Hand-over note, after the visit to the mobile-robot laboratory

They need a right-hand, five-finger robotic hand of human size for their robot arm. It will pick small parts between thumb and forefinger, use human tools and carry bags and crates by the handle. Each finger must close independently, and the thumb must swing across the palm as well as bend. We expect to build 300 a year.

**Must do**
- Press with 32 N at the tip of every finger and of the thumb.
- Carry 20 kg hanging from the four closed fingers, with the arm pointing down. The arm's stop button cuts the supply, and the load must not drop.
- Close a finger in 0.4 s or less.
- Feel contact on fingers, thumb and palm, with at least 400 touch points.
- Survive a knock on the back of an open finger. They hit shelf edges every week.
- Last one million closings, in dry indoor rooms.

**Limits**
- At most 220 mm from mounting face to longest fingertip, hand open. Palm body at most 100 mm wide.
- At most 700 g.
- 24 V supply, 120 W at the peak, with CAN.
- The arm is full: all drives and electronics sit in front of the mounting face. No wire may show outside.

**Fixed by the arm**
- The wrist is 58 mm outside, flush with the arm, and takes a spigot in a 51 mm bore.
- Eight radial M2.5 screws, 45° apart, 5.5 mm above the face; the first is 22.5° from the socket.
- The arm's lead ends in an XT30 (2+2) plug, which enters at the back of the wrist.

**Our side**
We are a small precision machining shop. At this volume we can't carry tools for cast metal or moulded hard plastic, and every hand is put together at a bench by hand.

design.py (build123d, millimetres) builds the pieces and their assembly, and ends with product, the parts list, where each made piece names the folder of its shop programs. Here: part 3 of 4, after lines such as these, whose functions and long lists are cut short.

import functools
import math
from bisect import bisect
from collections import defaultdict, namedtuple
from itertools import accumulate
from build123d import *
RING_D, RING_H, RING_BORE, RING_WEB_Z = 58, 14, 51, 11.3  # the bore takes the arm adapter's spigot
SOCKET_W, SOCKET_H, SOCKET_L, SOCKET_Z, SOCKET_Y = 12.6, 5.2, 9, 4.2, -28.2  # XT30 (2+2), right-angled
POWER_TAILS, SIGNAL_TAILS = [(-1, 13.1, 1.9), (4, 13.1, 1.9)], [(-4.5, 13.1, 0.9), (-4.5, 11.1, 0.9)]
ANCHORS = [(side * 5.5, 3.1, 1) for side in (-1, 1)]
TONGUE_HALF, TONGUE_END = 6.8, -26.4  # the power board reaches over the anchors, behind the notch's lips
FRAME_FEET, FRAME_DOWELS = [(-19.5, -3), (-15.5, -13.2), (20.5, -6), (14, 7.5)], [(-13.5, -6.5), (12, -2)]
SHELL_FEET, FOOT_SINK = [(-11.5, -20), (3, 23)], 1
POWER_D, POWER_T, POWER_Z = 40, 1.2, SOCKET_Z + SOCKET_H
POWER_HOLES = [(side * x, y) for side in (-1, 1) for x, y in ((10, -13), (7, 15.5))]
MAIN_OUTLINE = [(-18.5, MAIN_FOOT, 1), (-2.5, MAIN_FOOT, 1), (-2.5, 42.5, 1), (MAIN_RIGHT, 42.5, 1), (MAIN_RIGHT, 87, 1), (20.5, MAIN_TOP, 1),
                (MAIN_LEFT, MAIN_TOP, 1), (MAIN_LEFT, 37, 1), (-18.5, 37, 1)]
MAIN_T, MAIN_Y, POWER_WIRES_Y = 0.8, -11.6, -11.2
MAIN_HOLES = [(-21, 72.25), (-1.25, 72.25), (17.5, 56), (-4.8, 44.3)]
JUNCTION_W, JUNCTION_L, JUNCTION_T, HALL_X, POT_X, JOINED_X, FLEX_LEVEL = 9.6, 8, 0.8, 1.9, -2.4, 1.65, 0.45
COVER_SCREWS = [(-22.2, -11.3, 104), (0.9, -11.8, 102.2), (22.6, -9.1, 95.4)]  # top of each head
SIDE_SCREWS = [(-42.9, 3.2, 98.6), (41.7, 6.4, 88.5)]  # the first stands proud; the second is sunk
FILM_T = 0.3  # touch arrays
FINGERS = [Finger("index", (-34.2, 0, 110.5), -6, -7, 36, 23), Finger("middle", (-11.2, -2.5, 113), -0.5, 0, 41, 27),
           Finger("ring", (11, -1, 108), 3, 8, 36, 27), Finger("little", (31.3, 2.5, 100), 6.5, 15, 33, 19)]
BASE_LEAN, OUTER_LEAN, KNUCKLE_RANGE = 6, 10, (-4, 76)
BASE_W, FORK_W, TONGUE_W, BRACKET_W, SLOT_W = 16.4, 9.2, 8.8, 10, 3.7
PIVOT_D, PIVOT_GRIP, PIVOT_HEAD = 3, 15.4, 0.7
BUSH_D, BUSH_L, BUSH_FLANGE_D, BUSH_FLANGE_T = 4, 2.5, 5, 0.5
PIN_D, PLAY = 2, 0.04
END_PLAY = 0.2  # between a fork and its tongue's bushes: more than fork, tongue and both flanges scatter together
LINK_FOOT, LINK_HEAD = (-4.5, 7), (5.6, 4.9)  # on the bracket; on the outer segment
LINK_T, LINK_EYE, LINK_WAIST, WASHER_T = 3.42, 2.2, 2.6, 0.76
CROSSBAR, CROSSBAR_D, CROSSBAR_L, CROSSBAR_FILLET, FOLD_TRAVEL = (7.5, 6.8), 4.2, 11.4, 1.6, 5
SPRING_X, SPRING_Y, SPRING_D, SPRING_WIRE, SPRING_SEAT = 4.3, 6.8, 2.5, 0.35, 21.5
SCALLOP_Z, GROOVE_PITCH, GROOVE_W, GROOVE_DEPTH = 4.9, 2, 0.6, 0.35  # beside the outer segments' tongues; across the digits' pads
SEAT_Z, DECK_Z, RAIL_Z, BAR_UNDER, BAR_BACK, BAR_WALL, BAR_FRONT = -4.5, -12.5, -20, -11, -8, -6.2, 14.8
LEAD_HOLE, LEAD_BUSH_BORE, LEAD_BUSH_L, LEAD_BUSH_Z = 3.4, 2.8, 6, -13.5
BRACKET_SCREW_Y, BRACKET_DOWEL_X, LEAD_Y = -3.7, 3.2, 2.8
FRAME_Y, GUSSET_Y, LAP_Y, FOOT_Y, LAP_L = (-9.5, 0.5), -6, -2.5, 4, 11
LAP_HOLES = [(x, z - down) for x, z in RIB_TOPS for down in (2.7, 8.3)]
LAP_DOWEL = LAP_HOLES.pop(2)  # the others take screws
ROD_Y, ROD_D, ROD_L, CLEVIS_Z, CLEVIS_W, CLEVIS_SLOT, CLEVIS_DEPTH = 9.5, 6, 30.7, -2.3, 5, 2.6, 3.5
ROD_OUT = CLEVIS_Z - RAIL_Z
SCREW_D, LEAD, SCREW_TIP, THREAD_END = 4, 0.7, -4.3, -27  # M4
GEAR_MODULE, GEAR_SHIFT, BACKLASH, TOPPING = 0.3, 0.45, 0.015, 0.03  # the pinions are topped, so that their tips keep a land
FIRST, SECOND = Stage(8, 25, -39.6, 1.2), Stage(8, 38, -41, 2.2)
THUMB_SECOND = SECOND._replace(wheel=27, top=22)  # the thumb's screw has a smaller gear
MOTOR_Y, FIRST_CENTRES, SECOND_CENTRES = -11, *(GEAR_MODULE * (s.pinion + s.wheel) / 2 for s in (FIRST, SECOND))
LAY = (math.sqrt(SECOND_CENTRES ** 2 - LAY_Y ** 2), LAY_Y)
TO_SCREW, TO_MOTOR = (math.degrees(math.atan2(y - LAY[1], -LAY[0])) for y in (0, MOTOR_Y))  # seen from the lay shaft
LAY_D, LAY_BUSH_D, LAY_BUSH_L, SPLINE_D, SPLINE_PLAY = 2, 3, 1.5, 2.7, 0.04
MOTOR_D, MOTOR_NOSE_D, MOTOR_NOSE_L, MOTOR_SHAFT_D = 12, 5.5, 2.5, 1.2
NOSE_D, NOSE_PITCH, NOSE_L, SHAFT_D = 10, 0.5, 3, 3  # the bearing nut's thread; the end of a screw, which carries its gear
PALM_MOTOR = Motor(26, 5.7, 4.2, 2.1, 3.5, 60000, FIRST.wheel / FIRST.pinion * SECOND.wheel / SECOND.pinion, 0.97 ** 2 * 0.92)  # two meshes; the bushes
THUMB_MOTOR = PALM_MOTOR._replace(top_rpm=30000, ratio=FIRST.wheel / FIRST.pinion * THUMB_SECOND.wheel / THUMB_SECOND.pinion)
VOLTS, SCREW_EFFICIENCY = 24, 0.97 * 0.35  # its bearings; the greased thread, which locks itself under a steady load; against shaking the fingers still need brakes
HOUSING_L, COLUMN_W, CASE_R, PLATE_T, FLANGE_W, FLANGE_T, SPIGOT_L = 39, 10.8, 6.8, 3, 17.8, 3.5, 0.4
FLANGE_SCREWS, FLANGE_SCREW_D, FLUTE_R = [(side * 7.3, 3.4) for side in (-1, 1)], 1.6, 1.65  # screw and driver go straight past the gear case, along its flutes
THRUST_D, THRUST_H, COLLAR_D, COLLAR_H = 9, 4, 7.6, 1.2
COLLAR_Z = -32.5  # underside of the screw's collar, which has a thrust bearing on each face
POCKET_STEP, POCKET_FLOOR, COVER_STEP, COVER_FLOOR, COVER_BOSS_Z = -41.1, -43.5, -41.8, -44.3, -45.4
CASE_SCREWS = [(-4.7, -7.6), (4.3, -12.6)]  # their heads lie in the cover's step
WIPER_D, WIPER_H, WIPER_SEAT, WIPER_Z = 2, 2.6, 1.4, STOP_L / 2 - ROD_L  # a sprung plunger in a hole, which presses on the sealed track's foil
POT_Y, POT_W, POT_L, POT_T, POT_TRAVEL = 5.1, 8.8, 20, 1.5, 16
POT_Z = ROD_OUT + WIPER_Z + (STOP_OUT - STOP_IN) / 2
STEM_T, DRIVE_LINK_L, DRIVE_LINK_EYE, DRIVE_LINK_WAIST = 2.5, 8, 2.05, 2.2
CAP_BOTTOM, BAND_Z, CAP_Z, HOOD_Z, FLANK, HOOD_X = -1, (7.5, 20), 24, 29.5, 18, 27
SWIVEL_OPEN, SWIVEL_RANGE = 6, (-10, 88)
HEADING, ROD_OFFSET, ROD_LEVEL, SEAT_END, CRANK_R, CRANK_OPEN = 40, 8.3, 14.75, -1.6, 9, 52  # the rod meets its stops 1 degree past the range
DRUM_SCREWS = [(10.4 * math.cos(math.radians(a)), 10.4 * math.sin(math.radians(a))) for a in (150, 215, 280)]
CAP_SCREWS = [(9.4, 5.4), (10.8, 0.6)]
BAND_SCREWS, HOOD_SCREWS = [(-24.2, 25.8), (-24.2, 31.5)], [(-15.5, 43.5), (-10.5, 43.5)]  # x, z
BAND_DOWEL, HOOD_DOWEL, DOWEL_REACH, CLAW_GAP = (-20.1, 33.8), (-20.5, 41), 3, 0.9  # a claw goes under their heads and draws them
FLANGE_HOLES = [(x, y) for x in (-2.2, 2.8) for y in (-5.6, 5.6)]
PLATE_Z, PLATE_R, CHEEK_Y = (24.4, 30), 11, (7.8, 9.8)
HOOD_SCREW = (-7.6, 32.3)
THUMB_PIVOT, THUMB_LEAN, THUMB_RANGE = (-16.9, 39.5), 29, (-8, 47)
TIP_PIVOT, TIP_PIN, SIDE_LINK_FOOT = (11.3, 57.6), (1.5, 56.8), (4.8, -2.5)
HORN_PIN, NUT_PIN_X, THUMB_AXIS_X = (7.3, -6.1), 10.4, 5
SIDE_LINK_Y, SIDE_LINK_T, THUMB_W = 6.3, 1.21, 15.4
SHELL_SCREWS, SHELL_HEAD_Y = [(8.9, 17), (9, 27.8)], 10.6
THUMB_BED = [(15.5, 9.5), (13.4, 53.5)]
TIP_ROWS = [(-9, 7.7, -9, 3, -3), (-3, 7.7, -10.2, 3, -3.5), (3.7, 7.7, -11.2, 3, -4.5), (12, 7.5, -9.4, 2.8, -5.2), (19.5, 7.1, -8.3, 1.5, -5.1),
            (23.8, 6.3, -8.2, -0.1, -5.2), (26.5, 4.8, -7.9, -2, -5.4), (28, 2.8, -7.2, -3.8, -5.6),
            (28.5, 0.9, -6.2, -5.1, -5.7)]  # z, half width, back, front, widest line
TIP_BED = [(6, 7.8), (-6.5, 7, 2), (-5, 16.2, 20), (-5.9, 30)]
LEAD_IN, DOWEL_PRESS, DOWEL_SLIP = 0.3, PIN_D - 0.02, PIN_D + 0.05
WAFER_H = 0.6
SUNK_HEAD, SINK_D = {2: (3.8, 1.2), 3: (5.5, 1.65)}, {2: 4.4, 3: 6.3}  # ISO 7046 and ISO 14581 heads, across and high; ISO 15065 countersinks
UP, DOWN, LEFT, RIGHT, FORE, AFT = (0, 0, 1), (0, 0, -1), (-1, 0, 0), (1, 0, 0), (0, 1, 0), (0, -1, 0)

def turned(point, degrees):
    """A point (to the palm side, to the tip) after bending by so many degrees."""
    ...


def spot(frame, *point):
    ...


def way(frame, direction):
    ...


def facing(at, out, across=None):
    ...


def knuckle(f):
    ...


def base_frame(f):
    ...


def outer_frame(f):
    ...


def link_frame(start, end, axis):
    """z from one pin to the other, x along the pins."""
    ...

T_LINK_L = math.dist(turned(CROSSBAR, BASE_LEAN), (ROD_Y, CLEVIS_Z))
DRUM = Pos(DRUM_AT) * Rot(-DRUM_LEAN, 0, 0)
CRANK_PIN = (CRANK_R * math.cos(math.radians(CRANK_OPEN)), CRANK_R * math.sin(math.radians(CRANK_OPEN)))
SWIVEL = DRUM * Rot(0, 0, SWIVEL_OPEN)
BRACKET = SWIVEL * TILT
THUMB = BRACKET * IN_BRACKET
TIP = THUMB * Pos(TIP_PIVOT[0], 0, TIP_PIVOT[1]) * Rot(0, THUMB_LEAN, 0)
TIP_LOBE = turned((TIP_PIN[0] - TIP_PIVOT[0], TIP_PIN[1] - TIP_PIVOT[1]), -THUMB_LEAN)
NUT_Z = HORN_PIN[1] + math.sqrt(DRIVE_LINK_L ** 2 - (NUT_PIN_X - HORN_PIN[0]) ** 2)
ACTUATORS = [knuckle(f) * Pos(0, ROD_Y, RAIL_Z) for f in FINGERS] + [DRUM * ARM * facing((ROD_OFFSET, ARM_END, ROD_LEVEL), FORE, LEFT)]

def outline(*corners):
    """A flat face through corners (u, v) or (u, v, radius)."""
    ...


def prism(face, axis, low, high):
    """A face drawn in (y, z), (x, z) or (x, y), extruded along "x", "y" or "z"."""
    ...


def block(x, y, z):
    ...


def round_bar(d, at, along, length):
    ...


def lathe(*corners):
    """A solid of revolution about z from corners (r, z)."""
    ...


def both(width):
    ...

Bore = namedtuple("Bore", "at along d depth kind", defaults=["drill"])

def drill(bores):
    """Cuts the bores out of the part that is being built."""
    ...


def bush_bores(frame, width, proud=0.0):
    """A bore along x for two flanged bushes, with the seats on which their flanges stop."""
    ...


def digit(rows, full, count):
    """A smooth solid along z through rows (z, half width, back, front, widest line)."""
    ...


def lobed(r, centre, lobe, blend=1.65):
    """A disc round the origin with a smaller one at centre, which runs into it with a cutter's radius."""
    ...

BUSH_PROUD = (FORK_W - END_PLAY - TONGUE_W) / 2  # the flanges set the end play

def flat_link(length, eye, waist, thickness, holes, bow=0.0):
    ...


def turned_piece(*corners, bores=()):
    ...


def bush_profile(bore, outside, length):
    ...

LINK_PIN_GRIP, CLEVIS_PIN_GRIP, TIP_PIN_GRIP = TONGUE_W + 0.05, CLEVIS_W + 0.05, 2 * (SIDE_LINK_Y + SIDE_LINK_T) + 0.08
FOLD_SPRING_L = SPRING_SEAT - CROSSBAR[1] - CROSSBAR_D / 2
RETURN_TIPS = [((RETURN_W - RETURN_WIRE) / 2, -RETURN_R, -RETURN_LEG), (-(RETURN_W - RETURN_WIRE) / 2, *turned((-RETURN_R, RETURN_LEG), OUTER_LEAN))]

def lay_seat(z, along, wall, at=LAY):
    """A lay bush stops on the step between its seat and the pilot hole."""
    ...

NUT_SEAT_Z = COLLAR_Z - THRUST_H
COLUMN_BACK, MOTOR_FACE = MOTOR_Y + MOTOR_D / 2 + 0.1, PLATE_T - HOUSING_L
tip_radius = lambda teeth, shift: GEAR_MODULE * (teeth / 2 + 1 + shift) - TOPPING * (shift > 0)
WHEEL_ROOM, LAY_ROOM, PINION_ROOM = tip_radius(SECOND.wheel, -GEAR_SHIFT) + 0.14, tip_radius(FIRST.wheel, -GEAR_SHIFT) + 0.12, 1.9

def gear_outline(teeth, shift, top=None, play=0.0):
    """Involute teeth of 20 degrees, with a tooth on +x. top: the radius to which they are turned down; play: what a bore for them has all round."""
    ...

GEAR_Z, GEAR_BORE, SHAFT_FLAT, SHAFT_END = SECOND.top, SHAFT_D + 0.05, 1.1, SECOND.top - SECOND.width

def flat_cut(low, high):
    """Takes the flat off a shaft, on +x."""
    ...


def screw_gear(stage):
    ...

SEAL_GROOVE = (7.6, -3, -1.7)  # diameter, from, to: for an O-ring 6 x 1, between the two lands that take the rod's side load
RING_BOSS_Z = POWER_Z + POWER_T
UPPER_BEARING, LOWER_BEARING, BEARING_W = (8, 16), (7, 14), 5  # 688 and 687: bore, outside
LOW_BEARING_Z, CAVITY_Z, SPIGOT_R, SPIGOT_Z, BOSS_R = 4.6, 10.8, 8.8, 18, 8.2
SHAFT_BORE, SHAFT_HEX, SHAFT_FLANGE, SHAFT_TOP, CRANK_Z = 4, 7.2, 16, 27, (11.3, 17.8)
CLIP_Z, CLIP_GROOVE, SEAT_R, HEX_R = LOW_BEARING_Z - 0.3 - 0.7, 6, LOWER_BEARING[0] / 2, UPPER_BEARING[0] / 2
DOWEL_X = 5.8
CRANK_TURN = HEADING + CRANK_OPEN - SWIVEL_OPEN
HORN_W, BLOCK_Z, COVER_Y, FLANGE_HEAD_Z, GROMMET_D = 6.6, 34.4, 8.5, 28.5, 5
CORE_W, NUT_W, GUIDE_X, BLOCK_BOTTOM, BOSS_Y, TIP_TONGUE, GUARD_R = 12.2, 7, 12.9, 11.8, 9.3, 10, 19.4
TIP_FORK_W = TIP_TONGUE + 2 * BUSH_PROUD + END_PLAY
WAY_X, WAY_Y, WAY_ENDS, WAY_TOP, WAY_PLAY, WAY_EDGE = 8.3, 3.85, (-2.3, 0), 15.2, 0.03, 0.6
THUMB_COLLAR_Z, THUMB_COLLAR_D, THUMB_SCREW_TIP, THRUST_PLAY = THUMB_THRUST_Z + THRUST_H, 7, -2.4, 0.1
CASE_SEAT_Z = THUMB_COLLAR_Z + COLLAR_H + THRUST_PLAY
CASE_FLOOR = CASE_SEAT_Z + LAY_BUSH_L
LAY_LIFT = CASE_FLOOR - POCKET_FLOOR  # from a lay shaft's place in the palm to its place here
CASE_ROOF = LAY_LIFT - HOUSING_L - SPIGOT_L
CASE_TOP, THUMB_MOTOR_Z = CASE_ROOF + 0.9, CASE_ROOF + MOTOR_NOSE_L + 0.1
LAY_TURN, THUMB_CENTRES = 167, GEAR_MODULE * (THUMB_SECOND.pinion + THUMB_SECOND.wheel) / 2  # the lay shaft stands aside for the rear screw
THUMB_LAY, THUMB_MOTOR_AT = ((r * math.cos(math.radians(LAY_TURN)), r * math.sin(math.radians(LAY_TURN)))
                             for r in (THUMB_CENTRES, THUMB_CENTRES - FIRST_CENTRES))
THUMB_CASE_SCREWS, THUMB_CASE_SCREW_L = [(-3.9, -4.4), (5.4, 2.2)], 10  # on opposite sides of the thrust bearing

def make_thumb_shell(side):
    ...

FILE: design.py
def make_front_thumb_shell():
    with BuildPart() as part:
        add(mirror(make_thumb_shell(-1), Plane.XZ, mode=Mode.PRIVATE))
    return part.part


THUMB_PAD_L, THUMB_PAD_W, THUMB_PAD_T = 42, 14, 1.5
THUMB_BED_LEAN = math.degrees(math.atan2(THUMB_BED[1][0] - THUMB_BED[0][0], THUMB_BED[1][1] - THUMB_BED[0][1]))
THUMB_PAD = Pos(THUMB_BED[0][0], 0, THUMB_BED[0][1]) * Rot(0, THUMB_BED_LEAN, 0) * Pos(0, 0, 0.6)


def thumb_film(gap=0.0):
    return block((0, FILM_T), both(THUMB_PAD_W - 4 + 2 * gap), (1.5 - gap, THUMB_PAD_L + gap))


def make_thumb_array():
    with BuildPart() as part:
        add(thumb_film())
    return part.part


def thumb_pad_body():
    half = THUMB_PAD_W / 2
    with BuildPart() as part:
        add(prism(outline((0, -half), (THUMB_PAD_T + 0.4, -half + 0.3, 1.2), (THUMB_PAD_T + 0.4, half - 0.3, 1.2), (0, half)), "z", 0, THUMB_PAD_L))
        with Locations(*[(THUMB_PAD_T + 0.55, 0, GROOVE_PITCH * (k + 1)) for k in range(int(THUMB_PAD_L / GROOVE_PITCH) - 1)]):
            Cylinder(0.55, THUMB_PAD_W, rotation=(90, 0, 0), mode=Mode.SUBTRACT)
    return part.part


def make_thumb_pad():
    with BuildPart() as part:
        add(thumb_pad_body())
        add(thumb_film(0.2), mode=Mode.SUBTRACT)
    return part.part


@functools.cache
def tip_skin():
    return Rot(0, 0, -90) * digit(TIP_ROWS, (3.4, 2.8), 28)


def tip_pad_room():
    return prism(outline(*TIP_BED, (6, TIP_BED[-1][1])), "y", -12, 12)


TIP_GROOVE = (-5.6, -2.5), (-6.9, -1.4)  # x and z of its middle and of one end
TIP_LEAD = (-4.5, -8.7)  # x and z of the mouth of the lead's bore
TIP_HOLES = [*bush_bores(Rot(0, 0, 90), TIP_TONGUE, BUSH_PROUD),
             Bore((TIP_LOBE[0], 0.1 - SIDE_LINK_Y, TIP_LOBE[1]), FORE, PIN_D, 2 * SIDE_LINK_Y - 0.2, "ream"),
             Bore((TIP_LEAD[0], 0, TIP_LEAD[1]), UP, LEAD_HOLE, 13.3, "blind"), Bore((TIP_LEAD[0], 0, TIP_LEAD[1]), UP, LEAD_BUSH_BORE, 16.3, "blind")]


def make_thumb_tip():
    x, z = TIP_LOBE
    with BuildPart() as part:
        add(tip_skin())
        add(prism(outline((-14, -12), (-14, -5), (-7, 1, 8), (-1.5, 3.9, 4), (6, 3.9), (6, -12)), "y", -12, 12), mode=Mode.SUBTRACT)
        add(prism(outline((-9.6, 0), (x - 2.6, z - 3.2, 2.3), (x + 2, z - 2.6, 2.3), (-2, -3.1, 3), (3.1, -3.1, 3), (3.1, 1.6, 3), (1.4, 4.5),
                          (-8.5, 4.5)), "y", *both(TIP_TONGUE)))
        add(round_bar(4.6, (x, 0.1 - SIDE_LINK_Y, z), FORE, 2 * SIDE_LINK_Y - 0.2))
        with BuildSketch(*(Plane.XZ.offset(side * TIP_TONGUE / 2) for side in (-1, 1))):  # a shallow groove in each flank
            SlotCenterPoint(*TIP_GROOVE, 1.3)
        extrude(amount=0.3, both=True, mode=Mode.SUBTRACT)
        add(tip_pad_room(), mode=Mode.SUBTRACT)
        drill(TIP_HOLES)
    return part.part


def tip_film(gap=0.0):
    return (tip_pad_room() - Pos(FILM_T, 0, 0) * tip_pad_room()) & block((-10, 0), both(8 + 2 * gap), (8 - 5 * gap, 22.5 + gap))


def make_tip_array():
    with BuildPart() as part:
        add(tip_film())
    return part.part


def make_tip_pad():
    with BuildPart() as part:
        add(tip_skin())
        add(tip_pad_room(), mode=Mode.INTERSECT)
        for z in range(10, 23, GROOVE_PITCH):  # cross grooves
            crest = (tip_skin() & Face.make_rect(60, 60, Plane.XY.offset(z))).bounding_box().max.X
            add(prism(outline((crest - GROOVE_DEPTH, -3.5, 4), (crest - 3.5, -8), (8, -8), (8, 8), (crest - 3.5, 8), (crest - GROOVE_DEPTH, 3.5, 4)), "z",
                      z - GROOVE_W / 2, z + GROOVE_W / 2), mode=Mode.SUBTRACT)
        add(tip_film(0.2), mode=Mode.SUBTRACT)
    return part.part


SIDE_LINK_L, SIDE_LINK_EYES = math.dist(SIDE_LINK_FOOT, TIP_PIN), (PIN_D + 0.03, PIN_D)


def make_side_link():
    return flat_link(SIDE_LINK_L, LINK_EYE, LINK_WAIST, SIDE_LINK_T, SIDE_LINK_EYES)


SLEEVE_L = CHEEK_Y[1] + 0.1 - THUMB_W / 2
SLEEVE_PROFILE = bush_profile(2.6, BUSH_D - PLAY, SLEEVE_L)


def make_pivot_sleeve():
    return turned_piece(*SLEEVE_PROFILE)


NUT_TAIL, NUT_ENDS, NUT_WINGS, NUT_WIPER_Z, THUMB_POT_Z = -4 + WIPER_H - WIPER_SEAT - THUMB_AXIS_X, (-2.1, 2.2), (-4, 5.8), 0.7, 5.5
NUT_HOLES = [Bore((0, 0, NUT_ENDS[1]), DOWN, SCREW_D, NUT_ENDS[1] - NUT_ENDS[0], "tap"),
             Bore((NUT_PIN_X - THUMB_AXIS_X, 0.1 - CORE_W / 2, 0), FORE, DOWEL_PRESS, CORE_W - 0.2, "ream"),
             Bore((NUT_TAIL, 0, NUT_WIPER_Z), RIGHT, WIPER_D + 0.05, WIPER_SEAT, "flat")]


def make_thumb_nut():
    """Its long, round-edged wings take the link's side force and tilt into the frame, off the screw."""
    back, front, (low, high) = WAY_X + WAY_PLAY - THUMB_AXIS_X, GUIDE_X - WAY_PLAY - THUMB_AXIS_X, NUT_ENDS
    with BuildPart() as part:
        add(prism(outline((NUT_TAIL, -0.8), (-3.3, -0.8, 1.7), (-2.9, low), (back + 1, low), (back + 1, high), (NUT_TAIL, high)), "y", *both(NUT_W)))
        with BuildSketch(Plane.XZ):
            with Locations((back, NUT_WINGS[0])):
                RectangleRounded(front - back, NUT_WINGS[1] - NUT_WINGS[0], WAY_EDGE, align=Align.MIN)
        extrude(amount=CORE_W / 2 - 0.1, both=True)
        add(prism(outline((back - 0.75, low), (back - 0.2, low + 1), (back - 0.2, 4), (10, 4), (10, low)), "y", *both(CLEVIS_SLOT)), mode=Mode.SUBTRACT)
        add([block((0, 10), both(NUT_W), (-6, low)), block((0, 10), both(2 * WAY_Y + 0.3), (high, 8))], mode=Mode.SUBTRACT)
        drill(NUT_HOLES)
    return part.part


THUMB_COLLAR_TOP, THUMB_GEAR_Z, JOURNAL_R = THUMB_COLLAR_Z + COLLAR_H, THUMB_SECOND.top - THUMB_SECOND.width, (SCREW_D - PLAY) / 2
THUMB_SCREW_PROFILE = [(0, THUMB_SCREW_TIP), (1.4, THUMB_SCREW_TIP), (SCREW_D / 2, THUMB_SCREW_TIP + 0.6), (SCREW_D / 2, THUMB_COLLAR_Z),
                       (THUMB_COLLAR_D / 2, THUMB_COLLAR_Z), (THUMB_COLLAR_D / 2, THUMB_COLLAR_TOP), (JOURNAL_R, THUMB_COLLAR_TOP),
                       (JOURNAL_R, THUMB_GEAR_Z), (SHAFT_D / 2, THUMB_GEAR_Z), (SHAFT_D / 2, THUMB_SECOND.top - 0.2), (1.3, THUMB_SECOND.top),
                       (0, THUMB_SECOND.top)]


def make_thumb_screw():
    """Its collar lies between the thrust bearing and the thrust plate, and its gear sits on a flat.."""
    with BuildPart() as part:
        add(lathe(*THUMB_SCREW_PROFILE))
        add(flat_cut(THUMB_GEAR_Z, THUMB_SECOND.top), mode=Mode.SUBTRACT)
    return part.part


def make_thumb_gear():
    return screw_gear(THUMB_SECOND)


THUMB_GEAR_ROOM, CASE_WALL, CASE_RIM_Z, PILOT_L = tip_radius(THUMB_SECOND.wheel, -GEAR_SHIFT) + 0.14, 0.7, CASE_FLOOR - SPIGOT_L, 1
GEAR_CEILING = THUMB_SECOND.top + 0.3
LEDGE_X, LEDGE_Y, LEDGE_H = -6.6, (2.8, 5.2), 6  # behind the motor, for the junction board
THRUST_PLATE_HOLES = [*(Bore((*at, CASE_FLOOR), DOWN, d, LAY_BUSH_L, "ream") for at, d in (((0, 0), SCREW_D), (THUMB_LAY, LAY_D))),
                      *(Bore((x, y, CASE_RIM_Z), DOWN, 1.8, CASE_RIM_Z - CASE_SEAT_Z) for x, y in THUMB_CASE_SCREWS)]
THUMB_CASE_HOLES = [*lay_seat(CASE_ROOF, UP, THUMB_MOTOR_Z - CASE_ROOF, THUMB_LAY),
                    Bore((*THUMB_MOTOR_AT, GEAR_CEILING), UP, MOTOR_NOSE_D, THUMB_MOTOR_Z - GEAR_CEILING, "tap"),
                    *(Bore((x, y, CASE_RIM_Z), UP, 1.8, CASE_TOP - CASE_RIM_Z) for x, y in THUMB_CASE_SCREWS)]


def belt(*discs):
    """The face inside a belt that runs anticlockwise round discs (centre, radius)."""
    spans = []
    for (a, r), (b, q) in zip(discs, discs[1:] + discs[:1]):
        run = Vector(b) - Vector(a)
        out = run.normalized().rotate(Axis.Z, -math.degrees(math.acos((r - q) / run.length)))
        spans.append((Vector(a) + out * r, Vector(b) + out * q))
    with BuildSketch() as sketch:
        with BuildLine():
            for before, (start, end) in zip(spans[-1:] + spans[:-1], spans):
                TangentArc(before[1], start, tangent=before[1] - before[0])
                Line(start, end)
        make_face()
    return sketch.face()


def thumb_case_outline():
    rear, front = ((at, 0.9 + CASE_WALL) for at in THUMB_CASE_SCREWS)
    r, lay = THUMB_GEAR_ROOM + CASE_WALL, (THUMB_LAY, LAY_ROOM + CASE_WALL)
    with BuildSketch() as case:
        add([lobed(r, *lay), lobed(r, *rear), belt(lay, rear), belt(((0, 0), r), front)])
    return case.face()


def make_thrust_plate():
    """The bronze floor of the thumb's gear case: it bears screw and lay shaft, and takes the collar's thrust when the thumb opens.."""
    with BuildPart() as part:
        add(prism(thumb_case_outline(), "z", CASE_SEAT_Z, CASE_RIM_Z))
        add(prism(lobed(THUMB_GEAR_ROOM - 0.02, THUMB_LAY, LAY_ROOM - 0.02, 1.67), "z", CASE_RIM_Z, CASE_FLOOR))  # locates and clocks the case
        with BuildSketch(Plane.XY.offset(CASE_SEAT_Z)):  # a pilot in the thrust bearing's bore, open toward the lay shaft
            Circle((THRUST_D - PLAY) / 2)
            Circle(THUMB_COLLAR_D / 2 + 0.15, mode=Mode.SUBTRACT)
            Rectangle(THRUST_D, 3.6, rotation=LAY_TURN, align=(Align.MIN, Align.CENTER), mode=Mode.SUBTRACT)
        extrude(amount=-PILOT_L)
        drill(THRUST_PLATE_HOLES)
    return part.part


def make_thumb_gear_case():
    """It closes the gears in, and carries the motor, the lay shaft's upper bush and the junction board.."""
    low, high = LEDGE_Y
    with BuildPart() as part:
        add(prism(thumb_case_outline(), "z", CASE_RIM_Z, CASE_TOP))
        add(prism(belt((THUMB_MOTOR_AT, 4), ((LEDGE_X + 1, high - 1), 1.5), (THUMB_LAY, 2.4)), "z", CASE_TOP, THUMB_MOTOR_Z))
        with BuildSketch(Plane.XY.offset(THUMB_MOTOR_Z)):
            add(outline((LEDGE_X, low), (LEDGE_X + 2, low), (LEDGE_X + 2, high), (LEDGE_X, high)))
            with Locations(THUMB_MOTOR_AT):
                Circle(MOTOR_D / 2 + 0.2, mode=Mode.SUBTRACT)
        extrude(amount=LEDGE_H)
        add(prism(lobed(THUMB_GEAR_ROOM, THUMB_LAY, LAY_ROOM), "z", CASE_RIM_Z, GEAR_CEILING), mode=Mode.SUBTRACT)
        add(round_bar(2 * LAY_ROOM, (*THUMB_LAY, CASE_RIM_Z), UP, CASE_ROOF - CASE_RIM_Z), mode=Mode.SUBTRACT)
        drill(THUMB_CASE_HOLES)
    return part.part


# ---- Boards
def bare_board(face, thickness, holes=(), legs=()):
    with BuildPart() as part:
        with BuildSketch():
            add(face)
            for x, y, d in [*((x, y, 2.2) for x, y in holes), *legs]:
                with Locations((x, y)):
                    Circle(d / 2, mode=Mode.SUBTRACT)
        extrude(amount=thickness)
    return part.part


def power_outline():
    with BuildSketch() as disc:
        Circle(POWER_D / 2)
        add(outline((-TONGUE_HALF, 0), (TONGUE_HALF, 0), (TONGUE_HALF, TONGUE_END, 1.1), (-TONGUE_HALF, TONGUE_END, 1.1)))
        fillet([v for v in disc.vertices() if -20 < v.Y < -18], 1)
    return disc.face()


def junction_outline():
    return RectangleRounded(JUNCTION_W, JUNCTION_L, 0.5, mode=Mode.PRIVATE).face()


SOCKET_HOLES = [(-x, SOCKET_Y + behind, d) for x, behind, d in POWER_TAILS + SIGNAL_TAILS + ANCHORS]  # the power board lies face down


def make_main_board():
    return bare_board(outline(*MAIN_OUTLINE), MAIN_T, MAIN_HOLES)


def make_power_board():
    return bare_board(power_outline(), POWER_T, POWER_HOLES, SOCKET_HOLES)


def make_junction_board():
    return bare_board(junction_outline(), JUNCTION_T)


# ---- Bought pieces
def headed(d, length, head, socket):
    """A screw from the outline of its head, with a hexagon socket of that size, or a cross recess."""
    top = max(corner[1] for corner in head)
    with BuildPart() as part:
        add(lathe((0, -length), (0.4 * d, -length), (d / 2, 0.1 * d - length), *head, (0, top)))
        with BuildSketch(Plane.XY.offset(top)):
            if socket:
                RegularPolygon(socket / 2, 6, major_radius=False)
            else:
                Rectangle(0.9 * d, 0.25 * d)
                Rectangle(0.25 * d, 0.9 * d)
        extrude(amount=-0.45 * d, mode=Mode.SUBTRACT)
    return part.part


def make_cap_screw(d, length):
    r = {1.6: 1.5, 2: 1.9, 2.5: 2.25, 3: 2.75}[d]
    return headed(d, length, [(d / 2, 0), (r, 0), (r, 0.9 * d), (r - 0.1 * d, d)], max(d - 0.5, 1.5))


def make_sunk_screw(d, length, socket):
    across, high = SUNK_HEAD[d]
    return headed(d, length, [(d / 2, -high), (across / 2, (across - d) / 2 - high), (across / 2, 0)], socket)


def make_wafer_screw(length):
    return headed(2, length, [(1, 0), (2, 0), (2, WAFER_H - 0.2), (1.8, WAFER_H)], 1.3)


def make_pan_screw(d, length, head_d, head_h):
    return headed(d, length, [(d / 2, 0), (head_d / 2, 0), (head_d / 2, head_h, 0.55 * head_h)], None)


def make_button_screw(length):
    return headed(2.5, length, [(1.25, 0), (2.35, 0), (2.35, 0.25), (1.9, 1, 2), (1, 1.4)], 1.5)


def make_dowel(length):
    return turned_piece((0, 0), (0.8, 0), (PIN_D / 2, 0.2), (PIN_D / 2, length - 0.2), (0.8, length), (0, length))


def make_ring(bore, outside, low, high):
    return turned_piece((bore / 2, low), (outside / 2, low), (outside / 2, high), (bore / 2, high))


def make_clip(groove, outside, thickness):
    with BuildPart() as part:
        with BuildSketch():
            Circle(outside / 2)
            Circle(groove / 2, mode=Mode.SUBTRACT)
            Rectangle(outside, 0.85 * groove, align=(Align.MIN, Align.CENTER), mode=Mode.SUBTRACT)
        extrude(amount=thickness)
    return part.part


def make_o_ring():
    with BuildPart() as part:
        Torus(ROD_D / 2 + 0.5, 0.5)
    return part.part


PALM_PINION, THUMB_PINION = MOTOR_FACE - FIRST.top - 0.1, THUMB_MOTOR_Z - CASE_ROOF


def make_motor():
    """The can stands behind z = 0; the threaded nose and the shaft point to +z."""
    r, rear, nose, bore = MOTOR_D / 2, -PALM_MOTOR.length, MOTOR_NOSE_D / 2, MOTOR_SHAFT_D / 2 + 0.03
    return turned_piece((0, rear), (r - 0.3, rear), (r, rear + 0.3), (r, 0), (nose, 0), (nose, MOTOR_NOSE_L), (bore, MOTOR_NOSE_L), (bore, -3), (0, -3))


def make_pinion_shaft(start):
    """start: how far from the motor's face the pinion begins."""
    with BuildPart() as part:
        add(round_bar(MOTOR_SHAFT_D, (0, 0, -2.95), UP, start + 3))
        add(prism(gear_outline(FIRST.pinion, GEAR_SHIFT), "z", start, start + FIRST.width + 0.2))
    return part.part


def make_pot_track():
    with BuildPart() as part:
        Box(POT_W, POT_T, POT_L, align=(Align.CENTER, Align.MIN, Align.CENTER))
    return part.part

def make_pot_wiper():
    with BuildPart() as part:
        add(Rot(90, 0, 0) * lathe((0, 0), (0.75, 0, 0.5), (0.75, 0.6), (WIPER_D / 2, 0.6), (WIPER_D / 2, WIPER_H), (0, WIPER_H)))
    return part.part


LEG_END = SOCKET_H / 2 + POWER_T + 0.8


def socket_contacts():
    """Four contacts, each with its tail bent up through the board."""
    with BuildPart() as part:
        add(block((-4.6, 4), (7, 7.4), both(1.8)))
        for (x, behind, hole), z in zip(POWER_TAILS + SIGNAL_TAILS, (0, 0, -0.9, 0.9)):
            (d, start), tail = (0.8, 1.5) if z else (2.7, 0.5), hole - 0.3
            add(round_bar(d, (x, start, z), FORE, SOCKET_L - start))
            add(round_bar(tail - 0.05, (x, SOCKET_L, z), FORE, behind - SOCKET_L))
            add(round_bar(tail, (x, behind, z - tail / 2), UP, LEG_END - z + tail / 2))
    return part.part


def make_socket():
    """XT30 (2+2): two power contacts 5 apart and two signal contacts, in a shroud with two anchor legs."""
    with BuildPart() as part:
        Box(SOCKET_W, SOCKET_L, SOCKET_H, align=(Align.CENTER, Align.MIN, Align.CENTER))
        add([round_bar(hole - 0.2, (x, behind, 0), UP, LEG_END) for x, behind, hole in ANCHORS])
        add([block((-2.9, 5.8), (0, 6), both(4.2)), block((-5.8, -3.4), (0, 6), both(4.2)), socket_contacts()], mode=Mode.SUBTRACT)
    return part.part


def make_socket_pins():
    with BuildPart() as part:
        add(socket_contacts())
        add([block((x - 0.12, x + 0.12), (0, 4), both(3)) for x, _, _ in POWER_TAILS] + [block((-3, 6), (0, 4), both(0.24))], mode=Mode.SUBTRACT)
    return part.part


# ---- Where each copy sits, which body carries it, and in what order it goes in
PLACES, BODIES, JOINS, JOINTS, LOOPS, COUPLES, SPRINGS, DRIVES = defaultdict(list), defaultdict(list, palm=[]), [], [], [], [], [], []
SIZE = {length: size for k, size in ((1, "Long"), (0, "Medium"), (3, "Short")) for length in (FINGERS[k].base, FINGERS[k].outer)}
ROD_GUIDED, NUT_GUIDED = 0.87, 0.78  # what friction of 0.15 in the pins and in the rod's guide, or the thumb nut's ways, leaves of a push
HANDLE_Z, TIP_TOUCH = 22, 12  # where a carried handle lies on the base segments; where a fingertip presses, past its bend
numbers = lambda vector: [round(v, 5) for v in vector]


def rating(motor, guided, pin, line, link, span):
    """What a motor gives at its joint through gears, screw and slider crank: torques where the lever is shortest, and the mean speed at rated load.

    pin: the crank's pin, as turned() takes it; line: how far from the joint the rod runs.
    """
    rod = [v - math.sqrt(link ** 2 - (line - u) ** 2) for u, v in (turned(pin, angle) for angle in range(span[0], span[1] + 1))]
    lever = min(a - b for a, b in zip(rod, rod[1:])) / math.radians(1)
    torque = lambda at_motor: math.floor(at_motor * motor.ratio * motor.efficiency * SCREW_EFFICIENCY * guided * 2 * math.pi / LEAD * lever / 10) / 100
    turns = min(motor.top_rpm / 60, (VOLTS - motor.ohms * motor.rated / motor.per_amp) * 1000 / motor.per_amp / (2 * math.pi))
    return {"rated": torque(motor.rated), "peak": torque(motor.peak_amps * motor.per_amp),
            "speed": int(turns / motor.ratio * LEAD * (span[1] - span[0]) / (rod[0] - rod[-1]))}


def copy(name, body, place):
    PLACES[name].append(place)
    BODIES[body].append(f"{name}-{len(PLACES[name])}")
    return BODIES[body][-1]


def step(what, frame=None, source=UP, travel=20):
    put = {"put": [what] if isinstance(what, str) else list(what)}
    return put if frame is None else {**put, "from": numbers(way(frame, source)), "travel": travel}


def fit(name, body, place, source=UP, travel=20, **joins):
    """A copy that comes in along one of its own axes; joins: press=, glue=, solder= or snap= and the copy that holds it."""
    made = copy(name, body, place)
    JOINS.extend([made, other, kind] for kind, other in joins.items())
    return step(made, place, source, travel)


def slid(what, frame, *moves):
    """A copy or a group that goes in by several straight moves, given from its place outward."""
    return {"put": [what], "path": [numbers(way(frame, move)) for move in moves]}


def group(name, steps, frame, source, travel):
    return [{"group": name, "steps": steps}, step("@" + name, frame, source, travel)]


def hinge(name, on, moves, frame, axis=UP, kind="hinge", **more):
    JOINTS.append({"name": name, "type": kind, "on": on, "moves": moves, "at": numbers(frame.position), "axis": numbers(way(frame, axis)), **more})


def loop(first, second, frame, axis=UP):
    LOOPS.append({"between": [first, second], "at": numbers(frame.position), "axis": numbers(way(frame, axis))})


def clipped_pin(name, body, place, grip, travel=12, mouth=RIGHT, **joins):
    pin = fit(name, body, place, DOWN, travel, **joins)
    return [pin, fit("Pin clip", body, place * Pos(0, 0, grip + 0.05) * facing((0, 0, 0), UP, mouth), LEFT, 6, snap=pin["put"][0])]


def pivot(body, fork, place):
    return [fit("Pivot pin", body, place, DOWN, 20, press=fork), fit("Wafer screw", body, place * Pos(0, 0, PIVOT_GRIP + 0.05), UP, 8)]


def bushes(body, holder, frame, width):
    return [fit("Pivot bush", body, frame * facing((side * (width / 2 - BUSH_L), 0, 0), (side, 0, 0)), UP, 8, press=holder) for side in (-1, 1)]


def unit(names, bodies, places, frame, source, travel):
    """A bought unit of a fixed and a moving part."""
    return step([copy(*each) for each in zip(names, bodies, places)], frame, source, travel)


def thrust_bearing(turning, fixed, place):
    """place: the middle of the ring that lies on the screw's collar, with z toward the seat."""
    return [copy("Thrust race", turning, place), copy("Thrust seat", fixed, place)]


JUNCTION = facing((0, COLUMN_BACK, -JUNCTION_L / 2 - 0.4), AFT, RIGHT)  # on an actuator's column, behind its motor
THUMB_DRIVE = THUMB * Pos(THUMB_AXIS_X, 0, 0)
THUMB_JUNCTION = THUMB_DRIVE * facing((LEDGE_X, LEDGE_Y[1] - JUNCTION_L / 2, THUMB_MOTOR_Z + JUNCTION_W / 2), LEFT, UP)


def actuator(name, at, motor_name, rod_name, rod_turn):
    """Motor, gears, lead screw and rod, built on their housing. Gives the steps, the rod's place and the motor's two parts."""
    lay_at = at * Pos(*LAY, 0) * Rot(0, 0, TO_SCREW)  # a tooth of each of its gears points at a gap of the next
    wheel_at, pinion_at = at * Rot(0, 0, TO_SCREW + 180 + 180 / SECOND.wheel), at * Pos(0, MOTOR_Y, 0) * Rot(0, 0, TO_MOTOR + 180 + 180 / FIRST.pinion)
    rod_at, nose = at * Pos(0, 0, ROD_OUT) * Rot(0, 0, rod_turn), pinion_at * facing((0, 0, MOTOR_FACE), DOWN, RIGHT)
    rod_body, screw_body, lay_body, motor_body = (f"{name} {part}" for part in ("rod", "screw", "lay shaft", "motor"))
    housing, screw, rod = copy("Actuator housing", "palm", at), copy("Lead screw", screw_body, wheel_at), copy(rod_name, rod_body, rod_at)
    guide, cover = copy("Rod guide", "palm", at), copy("Gear cover", "palm", at)
    pulled, pushed = (step(thrust_bearing(screw_body, "palm", at * place), at, DOWN, 15)
                      for place in (Pos(0, 0, COLLAR_Z + COLLAR_H), facing((0, 0, COLLAR_Z), DOWN)))
    motor = unit((motor_name, f"{motor_name} shaft"), ("palm", motor_body), [nose] * 2, at, UP, 45)
    pot = unit(("Potentiometer", "Wiper"), ("palm", rod_body), (at * Pos(0, POT_Y, POT_Z), at * Pos(0, POT_Y, ROD_OUT + WIPER_Z)), at, FORE, 10)
    wheel = fit("Spur gear", screw_body, wheel_at * Pos(0, 0, GEAR_Z), DOWN, 12, glue=screw)
    lay = copy("Lay shaft", lay_body, lay_at)
    lay_wheel = fit("Lay wheel", lay_body, at * Pos(*LAY, FIRST.top) * Rot(0, 0, TO_MOTOR), UP, 6, glue=lay)
    upper, lower = (fit("Lay bush", "palm", at * facing((*LAY, z - out[2] * LAY_BUSH_L), out), UP, 8, press=holder)
                    for z, out, holder in ((-HOUSING_L - SPIGOT_L, DOWN, housing), (POCKET_FLOOR, UP, cover)))
    JOINS.extend([[guide, housing, "glue"], [pot["put"][0], housing, "glue"], [pot["put"][1], rod, "glue"]])
    hinge(rod_body, "palm", rod_body, rod_at, DOWN, "slide")
    hinge(screw_body, "palm", screw_body, at)
    hinge(lay_body, "palm", lay_body, lay_at)
    hinge(motor_body, "palm", motor_body, nose, DOWN)
    COUPLES.extend([{"follows": screw_body, "drive": rod_body, "ratio": 360 / LEAD, "between": [screw, rod]},
                    {"follows": lay_body, "drive": screw_body, "ratio": -SECOND.wheel / SECOND.pinion, "between": [lay, *wheel["put"]]},
                    {"follows": motor_body, "drive": lay_body, "ratio": -FIRST.wheel / FIRST.pinion, "between": [motor["put"][1], *lay_wheel["put"]]}])
    seal = {"put": [copy("Rod seal", "palm", at * Pos(0, 0, sum(SEAL_GROOVE[1:]) / 2))], "in_place": "opened"}
    steps = [step(housing), upper, motor, pulled, step(screw, at, DOWN, 45), pushed, fit("Bearing nut", "palm", at * facing((0, 0, NUT_SEAT_Z), DOWN), UP, 12),
             *group(lay_body, [step(lay), lay_wheel], at, DOWN, 12), wheel, *group(f"{name} gear cover", [step(cover), lower], at, DOWN, 15),
             *(fit("Gear cover screw", "palm", at * facing((x, y, COVER_STEP), DOWN)) for x, y in CASE_SCREWS),
             step(rod, at, UP, 25), *group(f"{name} guide", [step(guide), seal], at, UP, 35), pot, fit("Junction board", "palm", at * JUNCTION, glue=housing)]
    screws = [fit("Flange screw", "palm", at * facing((x, y, -FLANGE_T), DOWN), UP, 55) for x, y in FLANGE_SCREWS]
    return [{"group": f"{name} actuator", "steps": steps}, slid(f"@{name} actuator", at, (0, 0, -22), (0, -45, 0)), *screws], rod_at, motor["put"]


def finger(f, at):
    """Gives the steps that mount the finger, and those that mount its actuator."""
    root, low, high = knuckle(f), base_frame(f), outer_frame(f)
    base, outer, link, tee = (f"{f.name} {part}" for part in ("base", "outer", "link", "T-link"))
    drive, rod_at, motor = actuator(f.name, at, "Finger gearmotor", "Finger rod", 0)
    foot, head, crossbar, axis = root * Pos(0, *LINK_FOOT), high * Pos(0, *LINK_HEAD), low * Pos(0, *CROSSBAR), way(root, RIGHT)
    link_at = link_frame(foot.position, head.position, axis)
    tee_at = link_frame(rod_at.position, crossbar.position, axis)
    middle = low * Pos(0, 0, f.base)
    bracket, segment = copy("Knuckle bracket", "palm", root), copy(f"{SIZE[f.base]} base segment", base, low)
    tip, t_link = copy(f"{SIZE[f.outer]} outer segment", outer, high), copy("T-link", tee, tee_at)
    across = lambda frame, width: frame * facing((-width / 2, 0, 0), RIGHT, FORE)
    springs = [fit("Fold spring", base, low * Pos(x, SPRING_Y, SPRING_SEAT - FOLD_SPRING_L), DOWN, 25) for x in (-SPRING_X, SPRING_X)]
    return_spring = fit("Return spring", base, middle, UP, 15)
    SPRINGS.extend({"copy": s["put"][0], "from": [tee, numbers(spot(low, x, SPRING_Y, SPRING_SEAT - FOLD_SPRING_L))],
                    "to": [base, numbers(spot(low, x, SPRING_Y, SPRING_SEAT))]}
                   for s, x in zip(springs, (-SPRING_X, SPRING_X)))
    SPRINGS.append({"copy": return_spring["put"][0], "from": [base, numbers(spot(middle, *RETURN_TIPS[0]))],
                    "to": [outer, numbers(spot(middle, *RETURN_TIPS[1]))]})
    on_bracket = [step(bracket), *bushes("palm", bracket, root, BRACKET_W), fit(f"{SIZE[f.base]} coupling link", link, link_at),
                  *clipped_pin("Link pin", "palm", across(foot, TONGUE_W), LINK_PIN_GRIP, press=bracket)]
    on_tip = [step(tip), *bushes(outer, tip, high, FORK_W - END_PLAY), fit(f"{SIZE[f.outer]} finger array", outer, high, FORE, glue=tip),
              fit(f"{SIZE[f.outer]} finger pad", outer, high, FORE, glue=tip)]
    steps = [step(segment), *springs, step(t_link, low, FORE, 15), fit("Crossbar pin", tee, across(crossbar, 16), DOWN, 20, glue=t_link),
             {"group": f"{f.name} bracket", "steps": on_bracket},
             slid(f"@{f.name} bracket", link_at, (0, 0, -18), (0, 1.5, -7), (0, 0, -30)),
             *(fit("Tab washer", "palm", across(root, width), (0, -1, 0), 15) for width in (BRACKET_W + 2 * WASHER_T, -BRACKET_W)),
             *pivot(base, segment, across(low, PIVOT_GRIP)), return_spring,
             *group(outer, on_tip, high, UP, 25), *pivot(base, segment, across(middle, PIVOT_GRIP)),
             *clipped_pin("Link pin", outer, across(head, TONGUE_W), LINK_PIN_GRIP, mouth=LEFT, press=tip)]
    hinge(f"{f.name} knuckle", "palm", base, root, LEFT, range=list(KNUCKLE_RANGE))
    hinge(f"{f.name} middle joint", base, outer, middle, LEFT)
    hinge(link, "palm", link, foot, LEFT)
    hinge(tee, f"{f.name} rod", tee, rod_at, LEFT)
    loop(link, outer, head, LEFT)
    loop(tee, base, crossbar, LEFT)
    DRIVES.append({"joint": f"{f.name} knuckle", "by": motor,
                   **rating(PALM_MOTOR, ROD_GUIDED, turned(CROSSBAR, BASE_LEAN), ROD_Y, T_LINK_L, KNUCKLE_RANGE)})
    return ([*group(f"{f.name} finger", steps, root, UP, 25), fit("Bracket screw", "palm", root * facing((0, BRACKET_SCREW_Y, BAR_UNDER), DOWN))],
            [*drive, *clipped_pin("Clevis pin", f"{f.name} rod", across(rod_at, CLEVIS_W), CLEVIS_PIN_GRIP, 8, LEFT, press=BODIES[f"{f.name} rod"][0])])


def drum():
    """The swivel: its shaft in two bearings, and the crank, link and actuator that turn it."""
    band = copy("Drum band", "palm", DRUM)
    cap = copy("Top cap", "palm", DRUM)
    shaft = copy("Swivel shaft", "swivel", SWIVEL)
    bracket = copy("Thumb bracket", "swivel", BRACKET)
    drive, rod_at, motor = actuator("swivel", ACTUATORS[-1], "Swivel gearmotor", "Swivel rod", 90)
    crank_at = SWIVEL * Rot(0, 0, CRANK_TURN)
    pin_at, crank = crank_at * Pos(CRANK_R, 0, ROD_LEVEL), copy("Swivel crank", "swivel", crank_at)
    link = fit("Drive link", "swivel link", link_frame(rod_at.position, pin_at.position, way(DRUM, UP)), DOWN, 12)
    upper = unit(("Upper bearing", "Upper bearing race"), ("palm", "swivel"), [DRUM * Pos(0, 0, CAP_Z - BEARING_W)] * 2, DRUM, UP, 15)
    lower = unit(("Lower bearing", "Lower bearing race"), ("palm", "swivel"), [DRUM * Pos(0, 0, LOW_BEARING_Z)] * 2, DRUM, DOWN, 15)
    on_shaft = [step(shaft), fit("Short dowel", "swivel", SWIVEL * Pos(DOWEL_X, 0, PLATE_Z[0]), press=shaft), step(bracket, SWIVEL),
                *(fit("Wafer screw", "swivel", SWIVEL * Pos(x, y, FLANGE_HEAD_Z)) for x, y in FLANGE_HOLES),
                fit("Lead grommet", "swivel", SWIVEL * Pos(0, 0, SHAFT_TOP), glue=bracket)]
    hinge("thumb swivel", "palm", "swivel", DRUM, DOWN, range=list(SWIVEL_RANGE))
    hinge("swivel link", "swivel rod", "swivel link", rod_at, RIGHT)
    loop("swivel link", "swivel", pin_at)
    DRIVES.append({"joint": "thumb swivel", "by": motor, **rating(PALM_MOTOR, ROD_GUIDED, CRANK_PIN, ROD_OFFSET, DRIVE_LINK_L, SWIVEL_RANGE)})
    on_crank = [step(crank), link, fit("Link dowel", "swivel", pin_at * Pos(0, 0, -3), press=crank)]
    body = [step(band), lower, *group("swivel crank", on_crank, DRUM, UP, 15), *drive,
            *clipped_pin("Clevis pin", "swivel rod", rod_at * facing((CLEVIS_W / 2, 0, 0), LEFT, UP), CLEVIS_PIN_GRIP, mouth=LEFT,
                         press=BODIES["swivel rod"][0]),
            *group("top cap", [step(cap), upper], DRUM, UP, 15), *(fit("Cap screw", "palm", DRUM * Pos(x, y, CAP_Z - 2)) for x, y in DRUM_SCREWS)]
    return body, [*group("thumb on its shaft", on_shaft + thumb(bracket), DRUM, UP, 30), fit("Shim", "swivel", DRUM * Pos(0, 0, CLIP_Z + 0.7), DOWN),
                  fit("Shaft clip", "swivel", DRUM * Pos(0, 0, CLIP_Z), LEFT, snap=shaft),
                  {"put": [copy("Bottom cap", "palm", DRUM)], "path": [numbers(way(DRUM, (0, 0, -5))), [0, 5, -25]]},
                  *(fit("Drum screw", "palm", DRUM * facing((x, y, 4), DOWN)) for x, y in CAP_SCREWS)]


def thumb_drive(nut):
    """Screw, gears and motor, built into the thumb's frame from the tip. Gives the steps and the motor's two parts."""
    at, inward, skew = THUMB_DRIVE, LAY_TURN - 180, TO_MOTOR - TO_SCREW  # skew: between the lay wheel's teeth and its spline
    wheel_at, lay_at = at * Rot(0, 0, LAY_TURN + 180 / THUMB_SECOND.wheel), at * Pos(*THUMB_LAY, LAY_LIFT) * Rot(0, 0, inward)
    pinion_at = at * Pos(*THUMB_MOTOR_AT, 0) * Rot(0, 0, LAY_TURN + (180 - skew * FIRST.wheel) / FIRST.pinion)
    nose = pinion_at * facing((0, 0, THUMB_MOTOR_Z), DOWN, RIGHT)
    screw, lay, case = copy("Thumb screw", "thumb screw", wheel_at), copy("Lay shaft", "thumb lay shaft", lay_at), copy("Thumb gear case", "thumb", at)
    thrust = step(thrust_bearing("thumb screw", "thumb", at * facing((0, 0, THUMB_COLLAR_Z), DOWN)), at, UP, 55)
    wheel = fit("Thumb gear", "thumb screw", wheel_at * Pos(0, 0, THUMB_SECOND.top), UP, 45, glue=screw)
    lay_wheel = fit("Lay wheel", "thumb lay shaft", lay_at * Pos(0, 0, FIRST.top) * Rot(0, 0, skew), UP, 6, glue=lay)
    bush = fit("Lay bush", "thumb", at * facing((*THUMB_LAY, CASE_ROOF + LAY_BUSH_L), DOWN), UP, 8, press=case)
    motor = unit(("Thumb gearmotor", "Thumb gearmotor shaft"), ("thumb", "thumb motor"), [nose] * 2, at, UP, 45)
    hinge("thumb screw", "thumb", "thumb screw", at)
    hinge("thumb lay shaft", "thumb", "thumb lay shaft", lay_at)
    hinge("thumb motor", "thumb", "thumb motor", nose, DOWN)
    COUPLES.extend([{"follows": "thumb screw", "drive": "thumb nut", "ratio": -360 / LEAD, "between": [screw, nut]},
                    {"follows": "thumb lay shaft", "drive": "thumb screw", "ratio": -THUMB_SECOND.wheel / THUMB_SECOND.pinion,
                     "between": [lay, *wheel["put"]]},
                    {"follows": "thumb motor", "drive": "thumb lay shaft", "ratio": -FIRST.wheel / FIRST.pinion,
                     "between": [motor["put"][1], *lay_wheel["put"]]}])
    return [thrust, step(screw, at, UP, 65), fit("Thrust plate", "thumb", at, UP, 45), wheel,
            *group("thumb lay shaft", [step(lay), lay_wheel], at, UP, 45), *group("thumb gear case", [step(case), bush], at, UP, 45),
            *(fit("Gear case screw", "thumb", at * Pos(x, y, CASE_TOP), UP, 50) for x, y in THUMB_CASE_SCREWS), motor,
            fit("Junction board", "thumb", THUMB_JUNCTION, glue=case)], motor["put"]


def thumb(bracket):
    """The thumb on its bracket: motor, screw and nut lie in its frame, and a link ties the nut to the bracket's horn."""
    at = lambda point, y=0: THUMB * Pos(point[0], y, point[1])
    across = lambda point, y, out: at(point, y) * facing((0, 0, 0), out, RIGHT)
    nut_at, nut_pin = at((THUMB_AXIS_X, NUT_Z)), (NUT_PIN_X, NUT_Z)
    frame = copy("Thumb frame", "thumb", THUMB)
    nut = copy("Thumb nut", "thumb nut", nut_at)
    tip = copy("Thumb tip", "thumb tip", TIP)
    drive, motor = thumb_drive(nut)
    pot = unit(("Potentiometer", "Wiper"), ("thumb", "thumb nut"), [at((-4, z)) * Rot(0, 0, 90) for z in (THUMB_POT_Z, NUT_Z + NUT_WIPER_Z)],
               THUMB, LEFT, 10)
    JOINS.extend([[pot["put"][0], frame, "glue"], [pot["put"][1], nut, "glue"]])
    on_nut = [step(nut), step(copy("Drive link", "thumb link", link_frame(at(nut_pin).position, at(HORN_PIN).position, way(THUMB, FORE))),
                              THUMB, RIGHT),
              fit("Nut dowel", "thumb nut", across(nut_pin, -5, FORE), press=nut)]
    on_tip = [step(tip), *bushes("thumb tip", tip, TIP * Rot(0, 0, 90), TIP_FORK_W - END_PLAY),
              fit("Lead bush", "thumb tip", TIP * Pos(TIP_LEAD[0], 0, -3.5), DOWN, glue=tip), fit("Tip array", "thumb tip", TIP, RIGHT, glue=tip),
              fit("Tip pad", "thumb tip", TIP, RIGHT, glue=tip)]
    links, sides = [], []
    for side, name in ((-1, "rear"), (1, "front")):
        y, out, body = side * (SIDE_LINK_Y + SIDE_LINK_T / 2), (0, side, 0), f"{name} side link"
        links.append(fit("Side link", body, link_frame(at(SIDE_LINK_FOOT, y).position, at(TIP_PIN, y).position, way(THUMB, out)), RIGHT))
        hinge(body, "swivel", body, at(SIDE_LINK_FOOT, y), FORE)
        loop(body, "thumb tip", at(TIP_PIN, y), FORE)
        sides += [fit("Pivot sleeve", "thumb", across((0, 0), side * THUMB_W / 2, out)),
                  fit("Button screw", "thumb", across((0, 0), side * (THUMB_W / 2 + SLEEVE_L), out)),
                  fit("Link stub", "swivel", across(SIDE_LINK_FOOT, side * SIDE_LINK_Y, out), press=bracket),
                  fit(f"{name.title()} thumb shell", "thumb", THUMB, out),
                  *(fit("Short sunk screw", "thumb", across(point, side * SHELL_HEAD_Y, out)) for point in SHELL_SCREWS)]
    steps = [step(frame), *drive, *group("thumb nut", on_nut, THUMB, DOWN, 25), pot,
             *group("thumb tip", on_tip, THUMB, UP, 20),
             *pivot("thumb", frame, across(TIP_PIVOT, THUMB_W / 2, AFT)), *links,
             *clipped_pin("Tip pin", "thumb tip", across(TIP_PIN, -TIP_PIN_GRIP / 2, FORE), TIP_PIN_GRIP, 20),
             fit("Thumb array", "thumb", THUMB * THUMB_PAD, RIGHT, glue=frame), fit("Thumb pad", "thumb", THUMB * THUMB_PAD, RIGHT, glue=frame)]
    hinge("thumb base", "swivel", "thumb", THUMB, FORE, range=list(THUMB_RANGE), after={"thumb swivel": SWIVEL_RANGE[1]})
    hinge("thumb tip", "thumb", "thumb tip", TIP, FORE)
    hinge("thumb nut", "thumb", "thumb nut", nut_at, UP, "slide")
    hinge("thumb link", "thumb nut", "thumb link", at(nut_pin), FORE)
    loop("thumb link", "swivel", at(HORN_PIN), FORE)
    DRIVES.append({"joint": "thumb base", "by": motor,
                   **rating(THUMB_MOTOR, NUT_GUIDED, (HORN_PIN[0], -HORN_PIN[1]), NUT_PIN_X, DRIVE_LINK_L, THUMB_RANGE)})
    return [*group("thumb", steps, THUMB, UP, 30), fit("Link dowel", "swivel", across(HORN_PIN, -3, FORE), press=bracket),
            fit("Bracket cover", "swivel", BRACKET, RIGHT),
            *(fit("Short sunk screw", "swivel", BRACKET * facing((HOOD_SCREW[0], side * CHEEK_Y[1], HOOD_SCREW[1]), (0, side, 0)))
              for side in (-1, 1)), *sides]


def hand():
    home = Location()
    mounts, drives = zip(*(finger(f, at) for f, at in zip(FINGERS, ACTUATORS)))
    bar = copy("Knuckle bar", "palm", home)
    fingers = [step(bar), *(fit("Lead bush", "palm", knuckle(f) * Pos(0, LEAD_Y, LEAD_BUSH_Z), glue=bar) for f in FINGERS),
               *(fit("Locating dowel", "palm", knuckle(f) * Pos(x, BRACKET_SCREW_Y, BAR_UNDER), press=bar)
                 for f in FINGERS for x in (-BRACKET_DOWEL_X, BRACKET_DOWEL_X)),
               *(s for k in (1, 2, 0, 3) for s in mounts[k] + drives[k])]
    power = copy("Power board", "palm", Pos(0, 0, RING_BOSS_Z) * Rot(0, 180, 0))
    shell = copy("Palm shell", "palm", home)
    socket_at = Pos(0, SOCKET_Y, SOCKET_Z + SOCKET_H / 2)
    socket = unit(("Socket", "Socket pins"), ("palm", "palm"), [socket_at] * 2, home, DOWN, 15)
    JOINS.extend([part, power, "solder"] for part in socket["put"])
    frame, wrist = copy("Palm frame", "palm", home), copy("Wrist ring", "palm", home)
    ring = [step(wrist), *(fit("Short dowel", "palm", Pos(x, y, RING_WEB_Z), press=wrist) for x, y in FRAME_DOWELS)]
    swivel, on_drum = drum()
    return [step(frame), *group("fingers", fingers, home, FORE, 60),
            fit("Locating dowel", "palm", facing((LAP_DOWEL[0], FRAME_Y[0] + 10, LAP_DOWEL[1]), AFT), press=frame),
            *(fit("Lap screw", "palm", facing((x, FRAME_Y[0], z), AFT)) for x, z in LAP_HOLES),
            *group("drum", swivel, home, DOWN, 60),
            *(fit("Pull dowel", "palm", facing((x, FRAME_Y[0] - CLAW_GAP, z), FORE), DOWN, press=frame) for x, z in (BAND_DOWEL, HOOD_DOWEL)),
            *(fit("Frame screw", "palm", facing((x, FRAME_Y[1] - 4, z), AFT)) for x, z in BAND_SCREWS + HOOD_SCREWS),
            *group("palm shell", [step(shell), fit("Palm array", "palm", home, FORE, glue=shell), fit("Palm pad", "palm", home, FORE, glue=shell)],
                   home, FORE, 50),
            fit("Side screw", "palm", facing(SIDE_SCREWS[0], LEFT)), fit("Sunk screw", "palm", facing(SIDE_SCREWS[1], RIGHT)), *on_drum,
            *group("wrist", ring, home, DOWN, 30), *(fit("Large sunk screw", "palm", facing((x, y, RING_WEB_Z), DOWN)) for x, y in FRAME_FEET),
            {"group": "power", "steps": [step(power), socket]}, {"put": ["@power"], "path": [[0, 4, 0], [0, 0, -25]]},
            *(fit("Wafer screw", "palm", facing((x, y, POWER_Z), DOWN)) for x, y in POWER_HOLES),
            fit("Main board", "palm", facing((0, MAIN_Y, 0), AFT, RIGHT)),
            *(fit("Wafer screw", "palm", facing((x, MAIN_Y - MAIN_T, z), AFT)) for x, z in MAIN_HOLES),
            fit("Back cover", "palm", home, AFT, 50), *(fit("Sunk screw", "palm", facing(at, AFT)) for at in COVER_SCREWS),
            *(fit("Foot screw", "palm", facing((x, y, RING_WEB_Z + FOOT_SINK), DOWN)) for x, y in SHELL_FEET)]

def cable(d, cores, *stretches, finish="#b8732a plastic"):
    """A lead along stretches (body, frame, points in that frame)."""
    stops = [(body, spot(frame, *point)) for body, frame, *points in stretches for point in points]
    heading = lambda k: sum(((b[1] - a[1]) / (b[1] - a[1]).length ** 1.5 for a, b in zip(stops[max(k - 1, 0):k + 1], stops[max(k, 1):k + 2])),
                            Vector()).normalized()
    return {"d": d, "finish": finish, "cores": cores,
            "through": [[body, numbers(point), numbers(heading(k))] for k, (body, point) in enumerate(stops)]}
